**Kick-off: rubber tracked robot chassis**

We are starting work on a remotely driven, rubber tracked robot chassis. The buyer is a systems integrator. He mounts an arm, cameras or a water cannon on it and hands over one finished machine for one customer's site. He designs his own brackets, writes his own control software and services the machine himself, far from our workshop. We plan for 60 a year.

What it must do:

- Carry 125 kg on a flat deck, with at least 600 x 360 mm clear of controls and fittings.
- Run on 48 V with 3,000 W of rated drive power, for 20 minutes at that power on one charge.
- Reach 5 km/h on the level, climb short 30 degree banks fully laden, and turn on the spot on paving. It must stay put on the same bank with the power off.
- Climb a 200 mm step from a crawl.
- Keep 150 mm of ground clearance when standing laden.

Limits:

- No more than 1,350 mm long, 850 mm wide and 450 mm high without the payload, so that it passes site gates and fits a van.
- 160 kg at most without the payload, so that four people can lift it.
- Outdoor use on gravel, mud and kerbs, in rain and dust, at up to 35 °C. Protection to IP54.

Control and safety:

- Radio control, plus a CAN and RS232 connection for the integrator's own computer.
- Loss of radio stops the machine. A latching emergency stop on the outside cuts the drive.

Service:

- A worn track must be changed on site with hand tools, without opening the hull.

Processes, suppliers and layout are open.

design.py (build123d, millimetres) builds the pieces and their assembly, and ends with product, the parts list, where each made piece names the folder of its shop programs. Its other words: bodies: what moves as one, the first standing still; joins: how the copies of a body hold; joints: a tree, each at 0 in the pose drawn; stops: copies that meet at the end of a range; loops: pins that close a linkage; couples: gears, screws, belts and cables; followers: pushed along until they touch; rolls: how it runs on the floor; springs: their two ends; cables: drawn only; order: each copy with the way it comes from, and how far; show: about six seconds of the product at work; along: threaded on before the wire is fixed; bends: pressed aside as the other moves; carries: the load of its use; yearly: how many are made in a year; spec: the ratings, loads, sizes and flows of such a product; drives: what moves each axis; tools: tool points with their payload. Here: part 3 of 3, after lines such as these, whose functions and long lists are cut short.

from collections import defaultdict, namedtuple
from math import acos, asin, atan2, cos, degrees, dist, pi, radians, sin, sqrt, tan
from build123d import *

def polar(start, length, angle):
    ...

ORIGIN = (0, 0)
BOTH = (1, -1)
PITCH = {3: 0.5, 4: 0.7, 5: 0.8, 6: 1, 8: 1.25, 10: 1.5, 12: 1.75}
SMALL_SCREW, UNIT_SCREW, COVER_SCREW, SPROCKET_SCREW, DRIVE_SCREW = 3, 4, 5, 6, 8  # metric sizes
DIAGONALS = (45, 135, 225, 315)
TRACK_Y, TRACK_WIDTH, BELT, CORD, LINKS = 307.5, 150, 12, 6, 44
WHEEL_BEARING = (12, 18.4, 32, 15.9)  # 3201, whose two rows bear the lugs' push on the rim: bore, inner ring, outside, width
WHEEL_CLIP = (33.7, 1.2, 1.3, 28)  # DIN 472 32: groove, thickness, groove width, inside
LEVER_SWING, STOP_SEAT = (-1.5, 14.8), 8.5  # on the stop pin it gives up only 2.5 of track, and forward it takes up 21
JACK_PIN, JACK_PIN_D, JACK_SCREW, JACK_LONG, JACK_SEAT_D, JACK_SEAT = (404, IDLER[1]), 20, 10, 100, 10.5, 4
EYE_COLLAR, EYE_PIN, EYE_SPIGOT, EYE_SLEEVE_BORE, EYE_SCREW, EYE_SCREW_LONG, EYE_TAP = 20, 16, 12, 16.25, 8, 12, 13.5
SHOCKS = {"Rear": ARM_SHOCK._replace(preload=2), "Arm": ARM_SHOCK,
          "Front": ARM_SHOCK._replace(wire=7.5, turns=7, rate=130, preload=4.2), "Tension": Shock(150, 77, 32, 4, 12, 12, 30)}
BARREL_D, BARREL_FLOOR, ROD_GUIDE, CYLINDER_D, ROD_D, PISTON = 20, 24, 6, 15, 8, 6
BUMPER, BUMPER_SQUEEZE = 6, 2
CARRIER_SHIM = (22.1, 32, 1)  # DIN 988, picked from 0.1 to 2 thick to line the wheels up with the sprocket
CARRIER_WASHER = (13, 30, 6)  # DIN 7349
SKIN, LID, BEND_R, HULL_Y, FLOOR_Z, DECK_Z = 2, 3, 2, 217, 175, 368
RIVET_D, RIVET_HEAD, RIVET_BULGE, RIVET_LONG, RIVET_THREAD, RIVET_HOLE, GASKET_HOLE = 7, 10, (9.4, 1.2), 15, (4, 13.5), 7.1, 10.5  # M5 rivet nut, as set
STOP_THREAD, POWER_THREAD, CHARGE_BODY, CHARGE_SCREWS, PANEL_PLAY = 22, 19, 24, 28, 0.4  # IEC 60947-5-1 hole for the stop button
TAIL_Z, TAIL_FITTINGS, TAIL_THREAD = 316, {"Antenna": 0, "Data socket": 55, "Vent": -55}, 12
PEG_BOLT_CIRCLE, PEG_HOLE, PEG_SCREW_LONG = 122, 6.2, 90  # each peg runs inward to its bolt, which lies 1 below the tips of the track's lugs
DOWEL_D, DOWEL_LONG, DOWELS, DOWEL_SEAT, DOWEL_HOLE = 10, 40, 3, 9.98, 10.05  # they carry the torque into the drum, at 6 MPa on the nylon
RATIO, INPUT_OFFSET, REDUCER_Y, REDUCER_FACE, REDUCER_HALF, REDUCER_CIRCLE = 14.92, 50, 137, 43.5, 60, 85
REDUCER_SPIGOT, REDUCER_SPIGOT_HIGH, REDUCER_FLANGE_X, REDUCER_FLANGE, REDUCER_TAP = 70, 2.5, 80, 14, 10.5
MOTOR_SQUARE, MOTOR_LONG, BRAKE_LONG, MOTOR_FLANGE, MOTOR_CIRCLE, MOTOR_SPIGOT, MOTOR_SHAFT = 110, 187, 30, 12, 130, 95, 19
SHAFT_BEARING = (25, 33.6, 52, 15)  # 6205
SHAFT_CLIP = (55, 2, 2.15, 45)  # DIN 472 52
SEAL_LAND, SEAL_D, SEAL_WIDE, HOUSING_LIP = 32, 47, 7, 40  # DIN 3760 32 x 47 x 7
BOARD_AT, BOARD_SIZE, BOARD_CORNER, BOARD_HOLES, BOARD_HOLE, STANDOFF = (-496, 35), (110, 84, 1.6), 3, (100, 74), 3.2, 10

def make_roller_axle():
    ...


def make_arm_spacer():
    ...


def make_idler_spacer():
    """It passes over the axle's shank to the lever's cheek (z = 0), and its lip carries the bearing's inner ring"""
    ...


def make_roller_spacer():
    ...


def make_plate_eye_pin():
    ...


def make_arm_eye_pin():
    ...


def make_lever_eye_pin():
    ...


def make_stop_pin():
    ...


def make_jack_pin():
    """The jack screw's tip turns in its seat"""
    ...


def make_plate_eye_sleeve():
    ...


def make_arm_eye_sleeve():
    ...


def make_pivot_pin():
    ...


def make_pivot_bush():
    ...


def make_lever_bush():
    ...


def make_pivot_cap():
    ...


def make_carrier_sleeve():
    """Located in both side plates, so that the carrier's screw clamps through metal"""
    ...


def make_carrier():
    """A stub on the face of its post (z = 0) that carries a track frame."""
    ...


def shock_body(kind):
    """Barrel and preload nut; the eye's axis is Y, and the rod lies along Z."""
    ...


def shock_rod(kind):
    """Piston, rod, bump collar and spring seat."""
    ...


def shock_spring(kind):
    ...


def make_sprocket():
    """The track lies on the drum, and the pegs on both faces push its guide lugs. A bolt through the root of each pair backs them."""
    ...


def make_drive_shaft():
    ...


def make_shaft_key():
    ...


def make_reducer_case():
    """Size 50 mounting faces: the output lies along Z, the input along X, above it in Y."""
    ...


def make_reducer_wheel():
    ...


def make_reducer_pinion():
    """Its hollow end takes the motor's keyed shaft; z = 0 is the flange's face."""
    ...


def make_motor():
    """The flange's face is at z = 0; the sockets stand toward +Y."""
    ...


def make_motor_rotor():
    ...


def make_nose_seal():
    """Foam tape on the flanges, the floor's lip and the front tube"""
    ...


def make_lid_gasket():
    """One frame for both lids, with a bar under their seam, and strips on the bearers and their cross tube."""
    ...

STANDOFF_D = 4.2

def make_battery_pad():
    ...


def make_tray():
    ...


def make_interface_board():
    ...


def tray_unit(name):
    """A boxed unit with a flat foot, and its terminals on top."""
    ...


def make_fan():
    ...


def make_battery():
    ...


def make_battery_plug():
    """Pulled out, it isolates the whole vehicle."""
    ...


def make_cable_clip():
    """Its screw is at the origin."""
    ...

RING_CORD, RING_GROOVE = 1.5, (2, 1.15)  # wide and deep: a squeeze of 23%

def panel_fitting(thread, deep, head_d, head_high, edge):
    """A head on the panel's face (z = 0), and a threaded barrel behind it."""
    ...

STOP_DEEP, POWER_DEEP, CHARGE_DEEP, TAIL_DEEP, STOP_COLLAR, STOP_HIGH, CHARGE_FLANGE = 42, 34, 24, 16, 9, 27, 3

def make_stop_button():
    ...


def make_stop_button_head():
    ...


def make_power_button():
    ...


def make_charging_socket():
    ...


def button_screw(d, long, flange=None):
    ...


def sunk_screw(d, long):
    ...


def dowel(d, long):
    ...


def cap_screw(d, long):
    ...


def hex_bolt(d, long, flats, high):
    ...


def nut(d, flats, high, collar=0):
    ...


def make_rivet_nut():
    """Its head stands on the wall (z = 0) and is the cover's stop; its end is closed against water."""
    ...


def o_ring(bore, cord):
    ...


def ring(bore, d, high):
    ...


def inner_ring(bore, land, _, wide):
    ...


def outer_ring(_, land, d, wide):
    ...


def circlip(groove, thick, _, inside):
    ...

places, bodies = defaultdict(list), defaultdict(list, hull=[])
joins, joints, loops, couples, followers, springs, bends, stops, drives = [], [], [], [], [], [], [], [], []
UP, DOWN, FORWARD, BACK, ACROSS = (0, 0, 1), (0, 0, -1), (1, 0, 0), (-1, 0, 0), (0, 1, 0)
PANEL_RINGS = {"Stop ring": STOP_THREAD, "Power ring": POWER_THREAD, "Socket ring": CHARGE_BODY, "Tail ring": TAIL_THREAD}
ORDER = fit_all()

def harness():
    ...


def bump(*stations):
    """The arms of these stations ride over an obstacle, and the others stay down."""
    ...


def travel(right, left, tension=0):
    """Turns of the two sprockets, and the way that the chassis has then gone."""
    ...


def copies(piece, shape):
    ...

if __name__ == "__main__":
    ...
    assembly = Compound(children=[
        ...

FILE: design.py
        *copies("Roller axle", make_roller_axle()),  # Roller axle
        *copies("Pivot pin", make_pivot_pin()),  # Pivot pin
        *copies("Carrier", make_carrier()),  # Carrier
        *copies("Drive shaft", make_drive_shaft()),  # Drive shaft
        *copies("Arm spacer", make_arm_spacer()),  # Arm spacer
        *copies("Idler spacer", make_idler_spacer()),  # Idler spacer
        *copies("Roller spacer", make_roller_spacer()),  # Roller spacer
        *copies("Stop pin", make_stop_pin()),  # Stop pin
        *copies("Plate eye pin", make_plate_eye_pin()),  # Plate eye pin
        *copies("Plate eye sleeve", make_plate_eye_sleeve()),  # Plate eye sleeve
        *copies("Arm eye pin", make_arm_eye_pin()),  # Arm eye pin
        *copies("Arm eye sleeve", make_arm_eye_sleeve()),  # Arm eye sleeve
        *copies("Lever eye pin", make_lever_eye_pin()),  # Lever eye pin
        *copies("Jack pin", make_jack_pin()),  # Jack pin
        *copies("Pivot bush", make_pivot_bush()),  # Pivot bush
        *copies("Lever bush", make_lever_bush()),  # Lever bush
        *copies("Pivot cap", make_pivot_cap()),  # Pivot cap

        *copies("Carrier sleeve", make_carrier_sleeve()),  # Carrier sleeve
        *copies("Lid gasket", make_lid_gasket()),  # Lid gasket
        *copies("Nose seal", make_nose_seal()),  # Nose seal
        *copies("Battery pad", make_battery_pad()),  # Battery pad
        *copies("Sprocket", make_sprocket()),  # Sprocket
        *copies("Tray", make_tray()),  # Tray
        *copies("Interface board", make_interface_board()),  # Interface board
        *copies("Rear shock body", shock_body("Rear")),  # Rear shock body
        *copies("Arm shock body", shock_body("Arm")),  # Arm shock body
        *copies("Front shock body", shock_body("Front")),  # Front shock body
        *copies("Tension shock body", shock_body("Tension")),  # Tension shock body
        *copies("Rear shock rod", shock_rod("Rear")),  # Rear shock rod
        *copies("Arm shock rod", shock_rod("Arm")),  # Arm shock rod
        *copies("Front shock rod", shock_rod("Front")),  # Front shock rod
        *copies("Tension shock rod", shock_rod("Tension")),  # Tension shock rod
        *copies("Rear shock spring", shock_spring("Rear")),  # Rear shock spring
        *copies("Arm shock spring", shock_spring("Arm")),  # Arm shock spring
        *copies("Front shock spring", shock_spring("Front")),  # Front shock spring
        *copies("Tension shock spring", shock_spring("Tension")),  # Tension shock spring
        *copies("Rear shock bumper", ring(ROD_D, BARREL_D, BUMPER)),  # Rear shock bumper
        *copies("Arm shock bumper", ring(ROD_D, BARREL_D, BUMPER)),  # Arm shock bumper
        *copies("Front shock bumper", ring(ROD_D, BARREL_D, BUMPER)),  # Front shock bumper
        *copies("Tension shock bumper", ring(ROD_D, BARREL_D, BUMPER)),  # Tension shock bumper
        *copies("Reducer case", make_reducer_case()),  # Reducer case
        *copies("Reducer wheel", make_reducer_wheel()),  # Reducer wheel
        *copies("Reducer pinion", make_reducer_pinion()),  # Reducer pinion
        *copies("Motor", make_motor()),  # Motor
        *copies("Motor rotor", make_motor_rotor()),  # Motor rotor
        *copies("Wheel bearing inner ring", inner_ring(*WHEEL_BEARING)),  # Wheel bearing inner ring
        *copies("Wheel bearing outer ring", outer_ring(*WHEEL_BEARING)),  # Wheel bearing outer ring
        *copies("Shaft bearing inner ring", inner_ring(*SHAFT_BEARING)),  # Shaft bearing inner ring
        *copies("Shaft bearing outer ring", outer_ring(*SHAFT_BEARING)),  # Shaft bearing outer ring
        *copies("Wheel circlip", circlip(*WHEEL_CLIP)),  # Wheel circlip
        *copies("Shaft circlip", circlip(*SHAFT_CLIP)),  # Shaft circlip
        *copies("Shaft seal", ring(SEAL_LAND, SEAL_D, SEAL_WIDE)),  # Shaft seal
        *copies("Shaft key", make_shaft_key()),  # Shaft key
        *copies("Hub dowel", dowel(DOWEL_D, DOWEL_LONG)),  # Hub dowel
        *copies("Axle nut", nut(10, 16, 8.4, 11.4)),  # Axle nut
        *copies("Axle washer", ring(10.5, 20, 2)),  # Axle washer
        *copies("Eye screw, thread lock", button_screw(EYE_SCREW, EYE_SCREW_LONG, (17.8, 1.5))),  # Eye screw, thread lock
        *copies("Pivot screw, thread lock", sunk_screw(10, 25)),  # Pivot screw, thread lock
        *copies("Jack screw, nylon locking patch", hex_bolt(JACK_SCREW, JACK_LONG, 16, 6.4)),  # Jack screw, nylon locking patch
        *copies("Carrier bolt, thread lock", hex_bolt(12, 35, 18, 7.5)),  # Carrier bolt, thread lock
        *copies("Carrier washer", ring(*CARRIER_WASHER)),  # Carrier washer
        *copies("Carrier shim", ring(*CARRIER_SHIM)),  # Carrier shim
        *copies("Peg screw", cap_screw(6, PEG_SCREW_LONG)),  # Peg screw
        *copies("Peg nut", nut(6, 10, 5.2, 7)),  # Peg nut
        *copies("Hub screw, thread lock", cap_screw(6, 70)),  # Hub screw, thread lock
        *copies("Shaft screw, thread lock", sunk_screw(10, 30)),  # Shaft screw, thread lock
        *copies("Housing screw, thread lock", cap_screw(8, 45)),  # Housing screw, thread lock
        *copies("Motor screw, thread lock", cap_screw(8, 25)),  # Motor screw, thread lock
        *copies("Cover screw, thread lock", button_screw(5, 16)),  # Cover screw, thread lock
        *copies("Deck screw, thread lock", sunk_screw(5, 16)),  # Deck screw, thread lock
        *copies("Unit screw, nylon locking patch", button_screw(4, 8)),  # Unit screw, nylon locking patch
        *copies("Small screw, thread lock", button_screw(3, 8)),  # Small screw, thread lock
        *copies("Rivet nut", make_rivet_nut()),  # Rivet nut
        *copies("Standoff", ring(3, STANDOFF_D, STANDOFF)),  # Standoff
        *copies("Battery", make_battery()),  # Battery
        *copies("Battery plug", make_battery_plug()),  # Battery plug
        *copies("Cable clip", make_cable_clip()),  # Cable clip
        *copies("Motor driver", tray_unit("Motor driver")),  # Motor driver
        *copies("Fuse holder", tray_unit("Fuse holder")),  # Fuse holder
        *copies("Contactor", tray_unit("Contactor")),  # Contactor
        *copies("Precharge resistor", tray_unit("Precharge resistor")),  # Precharge resistor
        *copies("Fan", make_fan()),  # Fan
        *copies("Converter", tray_unit("Converter")),  # Converter
        *copies("Receiver", tray_unit("Receiver")),  # Receiver
        *copies("Stop button", make_stop_button()),  # Stop button
        *copies("Stop button head", make_stop_button_head()),  # Stop button head
        *copies("Stop button nut", nut(STOP_THREAD, 27, 5)),  # Stop button nut
        *copies("Power button", make_power_button()),  # Power button
        *copies("Power button nut", nut(POWER_THREAD, 22, 4)),  # Power button nut
        *copies("Charging socket", make_charging_socket()),  # Charging socket
        *copies("Antenna", panel_fitting(TAIL_THREAD, TAIL_DEEP, 46, 15, 6)),  # Antenna
        *copies("Data socket", panel_fitting(TAIL_THREAD, TAIL_DEEP, 19, 16, 1)),  # Data socket
        *copies("Vent", panel_fitting(TAIL_THREAD, TAIL_DEEP, 19, 7, 2)),  # Vent
        *copies("Stop ring", o_ring(STOP_THREAD + 1, RING_CORD)),  # Stop ring
        *copies("Power ring", o_ring(POWER_THREAD + 1, RING_CORD)),  # Power ring
        *copies("Socket ring", o_ring(CHARGE_BODY + 1, RING_CORD)),  # Socket ring
        *copies("Tail ring", o_ring(TAIL_THREAD + 1, RING_CORD)),  # Tail ring
        *copies("Tail nut", nut(TAIL_THREAD, 17, 4)),  # Tail nut
    ])

BLACK, WHITE, ANODISED, ZINC = "#1d2024 paint", "#eceeef paint", "#141414 anodised", "zinc steel"
STAINLESS, MILD, STRONG, FREE_CUTTING, SHAFTING, ALUMINIUM = "stainless steel 304", "mild steel S235", "structural steel S355", "free-cutting steel 11SMnPb30", "steel C45", "aluminium 6061-T6"
TOUGH, CASE_HARDENED, SHEET_ALUMINIUM = "alloy steel 42CrMo4", "case-hardening steel 16MnCr5", "aluminium 5052-H32"
REDUCER = f"hypoid gear reducer KM 050, {RATIO}:1, 80 N m rated, 160 N m momentary, 25 mm hollow output"  # hardened steel gears, which pass 92%
MOTOR = "brushless servo motor 48 V 1500 W 3000 rpm, 4.8 N m rated, 12 N m peak, 110 frame, with Hall sensors, encoder, thermistor and 8 N m spring brake"
STOP = "emergency stop button 22 mm, latching, two normally closed contacts, IP65"
BATTERY = "lithium battery pack 48 V 30 Ah, 120 A and 200 A for 10 s, with BMS protection, fuse, thermistor, handle and keyed 175 A plug"
WHEEL_RINGS = "double-row angular contact ball bearing 3201-2RS, 12 x 32 x 15.9"
# Each track is tight by 1030 N, which the end arms' springs bear too, so that its slack side keeps 290 N at the rated pull in reverse.
# 125 kg lowers the hull by 6 mm, and the arms reach their rubbers only above 2.5 g.
# All ten arms take one stock shock, with either of two stock springs. Clip-on spacers set where each meets its bump rubber; they are drawn as part of each rod
SHOCK_NAMES = {kind: f"coil-over shock absorber {shock.long} mm, {shock.rate} N/mm, preloaded {shock.preload} mm, with bump rubber" for kind, shock in SHOCKS.items()}


def made(piece, material, finish):
    return {piece: {"folder": piece.lower().replace(" ", "_"), "material": material, "finish": finish}}


def bought(piece, name, material=None, finish=None, grams=None, **more):
    words = {"bought": name, "material": material, "finish": finish, "grams": grams, **more}
    return {piece: {word: value for word, value in words.items() if value is not None}}


def thread(male, d, pitch, start, end):
    return {"male": male, "d": d, "pitch": pitch, "from": list(start), "to": list(end)}


def barrel_thread(d, pitch, long):
    return [thread(True, d, pitch, (0, 0, 0), (0, 0, -long))]


def nut_thread(d, pitch, high):
    return [thread(False, d, pitch, (0, 0, 0), (0, 0, high))]


REDUCER_THREADS = [thread(False, DRIVE_SCREW, PITCH[DRIVE_SCREW], (*polar(ORIGIN, REDUCER_CIRCLE / 2, angle), s * REDUCER_FACE), (*polar(ORIGIN, REDUCER_CIRCLE / 2, angle), s * (REDUCER_FACE - REDUCER_TAP)))
                   for angle in DIAGONALS for s in BOTH]
REDUCER_THREADS += [thread(False, DRIVE_SCREW, PITCH[DRIVE_SCREW], (REDUCER_FLANGE_X, *polar((INPUT_OFFSET, 0), MOTOR_CIRCLE / 2, angle)), (REDUCER_FLANGE_X - REDUCER_FLANGE, *polar((INPUT_OFFSET, 0), MOTOR_CIRCLE / 2, angle)))
                    for angle in DIAGONALS]

PIECES = [
    *(made(piece, STAINLESS, BLACK) for piece in ("Nose panel", "Battery strap")),
    *(made(piece, SHEET_ALUMINIUM, BLACK) for piece in ("Main lid", "Rear lid")),
    *(made(piece, MILD, BLACK) for piece in ("Hull floor", "Hull side", "Top rail", "Sill", "Top tube", "Deck tube", "Bearer", "Floor tube", "Nose flange", "Drive plate")), made("Carrier post", STRONG, BLACK),
    made("Side plate", ALUMINIUM, ANODISED), *(made(piece, STRONG, WHITE) for piece in ("Arm cheek", "Front cheek", "Lever cheek")),
    *(made(piece, ALUMINIUM, ANODISED) for piece in ("Road wheel", "Idler", "Roller", "Clamp disc", "Shaft cap", "Bearing housing")),
    *(made(piece, SHAFTING, ZINC) for piece in ("Arm axle", "Idler axle", "Roller axle", "Pivot pin", "Carrier", "Drive shaft", "Sprocket hub", "Lever eye pin", "Stop pin", "Jack pin")),
    *(made(piece, TOUGH, ZINC) for piece in ("Plate eye pin", "Arm eye pin")),  # bar as sold, at 30 HRC: a shock that bottoms puts 8 kN on them
    *(made(piece, FREE_CUTTING, ZINC) for piece in ("Arm spacer", "Idler spacer", "Roller spacer", "Carrier sleeve", "Plate eye sleeve", "Arm eye sleeve")),
    *(made(piece, "phosphor bronze", "bronze") for piece in ("Pivot bush", "Lever bush")), made("Pivot cap", ALUMINIUM, "#b0793a anodised"),
    *(made(piece, "foam", "black rubber") for piece in ("Lid gasket", "Battery pad")),
    made("Sprocket", "PA6", "#151515 plastic"), made("Seal sleeve", STAINLESS, "stainless steel"), made("Interface board", "FR4", "green plastic"),
    *(made(piece, SHEET_ALUMINIUM, "aluminium") for piece in ("Tray", "Battery cradle")), made("Bearing spacer", ALUMINIUM, "aluminium"),
    bought("Track", f"endless rubber track 150 x 60 x {LINKS}, aramid cord", "rubber NR", "#2a2b2c rubber", 9000),
    bought("Nose seal", "self-adhesive EPDM foam sealing tape, 3 thick", "foam", "black rubber", 15),
    *(bought(f"{kind} shock body", name, ALUMINIUM, "#8e1c26 paint", 130) for kind, name in SHOCK_NAMES.items()),
    *(bought(f"{kind} shock rod", name, SHAFTING, "chrome", 130) for kind, name in SHOCK_NAMES.items()),
    *(bought(f"{kind} shock spring", name, "spring steel", "black paint", {"Front": 280, "Tension": 105}.get(kind, 320)) for kind, name in SHOCK_NAMES.items()),
    *(bought(f"{kind} shock bumper", name, "TPU", "black rubber", 2) for kind, name in SHOCK_NAMES.items()),
    bought("Reducer case", REDUCER, "aluminium A380", "#3f6ea6 paint", 2000, threads=REDUCER_THREADS),
    bought("Reducer wheel", REDUCER, CASE_HARDENED, "steel", 1500), bought("Reducer pinion", REDUCER, CASE_HARDENED, "steel", 600),
    bought("Motor", MOTOR, ALUMINIUM, "black paint", 6800), bought("Motor rotor", MOTOR, SHAFTING, "steel", 2800),
    *(bought(f"Wheel bearing {which} ring", WHEEL_RINGS, "bearing steel 100Cr6", "steel", grams) for which, grams in (("inner", 18), ("outer", 40))),
    *(bought(f"Shaft bearing {which} ring", "BEARING 6205") for which in ("inner", "outer")),
    bought("Wheel circlip", "internal circlip DIN 472 32 x 1.2", "spring steel", "blackened steel", 2, flexible=True),
    bought("Shaft circlip", "internal circlip DIN 472 52 x 2", "spring steel", "blackened steel", 8, flexible=True),
    bought("Shaft seal", "shaft seal DIN 3760 32 x 47 x 7", "rubber NBR", "black rubber", 10),
    bought("Shaft key", "parallel key DIN 6885 A 8 x 7 x 63", SHAFTING, "steel", 27), bought("Hub dowel", f"ISO2338 {DOWEL_D}x{DOWEL_LONG}"),
    bought("Axle nut", "ISO7040 M10"), bought("Axle washer", "ISO7089 M10"), bought("Carrier bolt, thread lock", "ISO4017 M12x35"),
    bought("Pivot screw, thread lock", "ISO10642 M10x25", finish="blackened steel"),
    bought("Eye screw, thread lock", f"flanged button head screw ISO 7380-2 M{EYE_SCREW} x {EYE_SCREW_LONG}", STAINLESS, "stainless steel", 9, threads=barrel_thread(EYE_SCREW, PITCH[EYE_SCREW], EYE_SCREW_LONG)),
    bought("Carrier washer", "heavy washer DIN 7349 13 x 30 x 6", MILD, ZINC, 27), bought("Carrier shim", "shim ring DIN 988 22 x 32 x 1", STAINLESS, "stainless steel", 3),
    bought("Standoff", "STANDOFF M3x10"), bought("Cable clip", "rubber-lined cable clip DIN 3016 22 x 12", MILD, "black rubber", 12),
    bought("Rivet nut", "blind rivet nut M5, closed end, spacer head 10 x 2, grip 0.5 to 3", MILD, ZINC, 3, set=True,
           threads=[thread(False, COVER_SCREW, PITCH[COVER_SCREW], *((0, 0, -deep) for deep in RIVET_THREAD))]),
    *(bought(piece, name, STAINLESS, "stainless steel") for piece, name in (
        ("Jack screw, nylon locking patch", f"ISO4017 M{JACK_SCREW}x{JACK_LONG}"), ("Peg screw", f"ISO4762 M6x{PEG_SCREW_LONG}"), ("Peg nut", "ISO7040 M6"), ("Hub screw, thread lock", "ISO4762 M6x70"), ("Shaft screw, thread lock", "ISO10642 M10x30"), ("Housing screw, thread lock", "ISO4762 M8x45"),
        ("Motor screw, thread lock", "ISO4762 M8x25"), ("Cover screw, thread lock", "ISO7380 M5x16"), ("Deck screw, thread lock", "ISO10642 M5x16"), ("Unit screw, nylon locking patch", "ISO7380 M4x8"), ("Small screw, thread lock", "ISO7380 M3x8"))),
    bought("Battery", BATTERY, "ABS", "#2456a8 plastic", 9500), bought("Battery plug", BATTERY, "PC", "#2b5fd0 plastic", 150),
    bought("Motor driver", "two-channel brushless servo driver 48 V, 40 A rated and 100 A peak a channel, CAN, with supply current limit, thermistor inputs and separately fed brake outputs", ALUMINIUM, "aluminium", 1200),
    bought("Fuse holder", "fuse block 58 V, with a 125 A bolt-in fuse and a 5 A blade fuse", "PBT-GF30", "black plastic", 110),
    bought("Contactor", "DC contactor 48 V 200 A, 12 V coil", "PBT-GF30", "black plastic", 400),
    bought("Precharge resistor", "precharge resistor 47 ohm 25 W, with blocking diode", ALUMINIUM, "aluminium", 30),
    bought("Fan", "fan 12 V 3 W, 80 mm, with guards and foot", "PBT-GF30", "black plastic", 140),
    bought("Converter", "DC converter 48 V to 12 V 60 W, fused", ALUMINIUM, "aluminium", 280),
    bought("Receiver", "radio receiver 2.4 GHz, nine channels, S.BUS, 5 V", "ABS", "black plastic", 25),
    *(bought(piece, f"ORING {size + 1}x{RING_CORD}") for piece, size in PANEL_RINGS.items()),
    bought("Stop button", STOP, "PA6", "black plastic", 35, threads=barrel_thread(STOP_THREAD, 1.5, STOP_DEEP)), bought("Stop button head", STOP, "PC", "#d8262c plastic", 8),
    bought("Stop button nut", "panel nut M22 x 1.5", "PA6", "black plastic", 3, threads=nut_thread(STOP_THREAD, 1.5, 5)),
    bought("Power button", "latching metal push button switch 19 mm, 48 V 5 A, IP67", STAINLESS, "stainless steel", 25, threads=barrel_thread(POWER_THREAD, 1, POWER_DEEP)),
    bought("Power button nut", "panel nut M19 x 1", STAINLESS, "stainless steel", 5, threads=nut_thread(POWER_THREAD, 1, 4)),
    bought("Charging socket", "flanged charging socket 48 V 20 A with cap, IP67", "PA6", "black plastic", 40),
    bought("Antenna", "puck antenna 2.4 GHz, M12 stud, IP67", "ASA", "black plastic", 40, threads=barrel_thread(TAIL_THREAD, 1.5, TAIL_DEEP)),
    bought("Data socket", "M12 panel socket, 8 pins, CAN and RS232, with cap, IP67", "brass C360", "chrome", 20, threads=barrel_thread(TAIL_THREAD, 1.5, TAIL_DEEP)),
    bought("Vent", "membrane vent plug M12, IP67", "PA6", "black plastic", 4, threads=barrel_thread(TAIL_THREAD, 1.5, TAIL_DEEP)),
    bought("Tail nut", "panel nut M12 x 1.5", "brass C360", "chrome", 4, threads=nut_thread(TAIL_THREAD, 1.5, 4)),
]

product = {
    "name": "Rubber tracked robot chassis",
    "yearly": 60,
    "pieces": {piece: words for entry in PIECES for piece, words in entry.items()},
    "bodies": dict(bodies), "joins": joins, "joints": joints, "loops": loops, "couples": couples, "followers": followers, "springs": springs, "bends": bends, "stops": stops, "drives": drives,
    "rolls": {"along": FORWARD, "wheels": []},
    "order": ORDER,
    "tools": [{"on": "Main lid-1", "at": [0, 0, DECK_Z], "payload_kg": 125}],
    "carries": [{"on": ["Main lid-1", "Rear lid-1"], "newtons": 1230}],
    # 48 V: battery, its plug, the 125 A fuse, contactor, driver, back to the battery; 25 mm2. 70 A flow at rated power.
    # Both motors at peak torque and full speed take 175 A: the driver allows 180 A for 5 s, and then 100 A.
    # 48 V, 3 A: the 5 A fuse and the power button; 1 mm2. From there to the converter, and through the stop button's second contact to the driver's
    # brake supply and to the precharge resistor, which ends on the driver's plus. Switched off or stopped, nothing feeds the driver or the brakes.
    # The charging socket goes to the battery's own charge port; 2 x 2.5 mm2.
    # 12 V, 5 A: converter to the fan, and to the interface board, which makes 5 V for the receiver and 3.3 V for itself.
    # Each motor: three phases of 6 mm2 from its channel of the driver (35 A rated, 90 A peak); its brake from that channel's brake output;
    # its Hall sensors, encoder and thermistor on a shielded lead to that channel's feedback input. A hot motor's current is cut back.
    # Stop button: its first contact feeds the contactor's coil (12 V, 0.5 A), which the board switches once the driver is charged.
    # Signals: antenna to receiver, receiver to board (S.BUS), board to driver (CAN and enable), board to the data socket (CAN and RS232).
    # The fan stirs the closed hull, past driver, motors and reducers to the skin. Rated power loses 600 W, and empties the battery after a rise of about 21 K.
    "cables": harness(),
    "show": [{"move": travel(1, 0), "seconds": 0.9}, {"move": travel(1, 1), "seconds": 0.9},
             *({"move": {**travel(1 + 0.3 * n, 1 + 0.3 * n, LEVER_SWING[1] * (k in (1, 5))), **bump(k)}, "seconds": 0.5, "steady": True} for n, k in enumerate((5, 4, 3, 2, 1), 1)),
             {"move": {**travel(3, 3), **bump()}, "seconds": 0.6, "steady": True},
             {"move": travel(2, 2, LEVER_SWING[0]), "seconds": 0.8}, {"move": travel(0, 0), "seconds": 1.2}],
    "spec": {"size": [1190, 765, 435], "grams": 160000, "volts": 48, "watts": 3000, "ip": 54, "use": "vehicle, outdoor"},
}
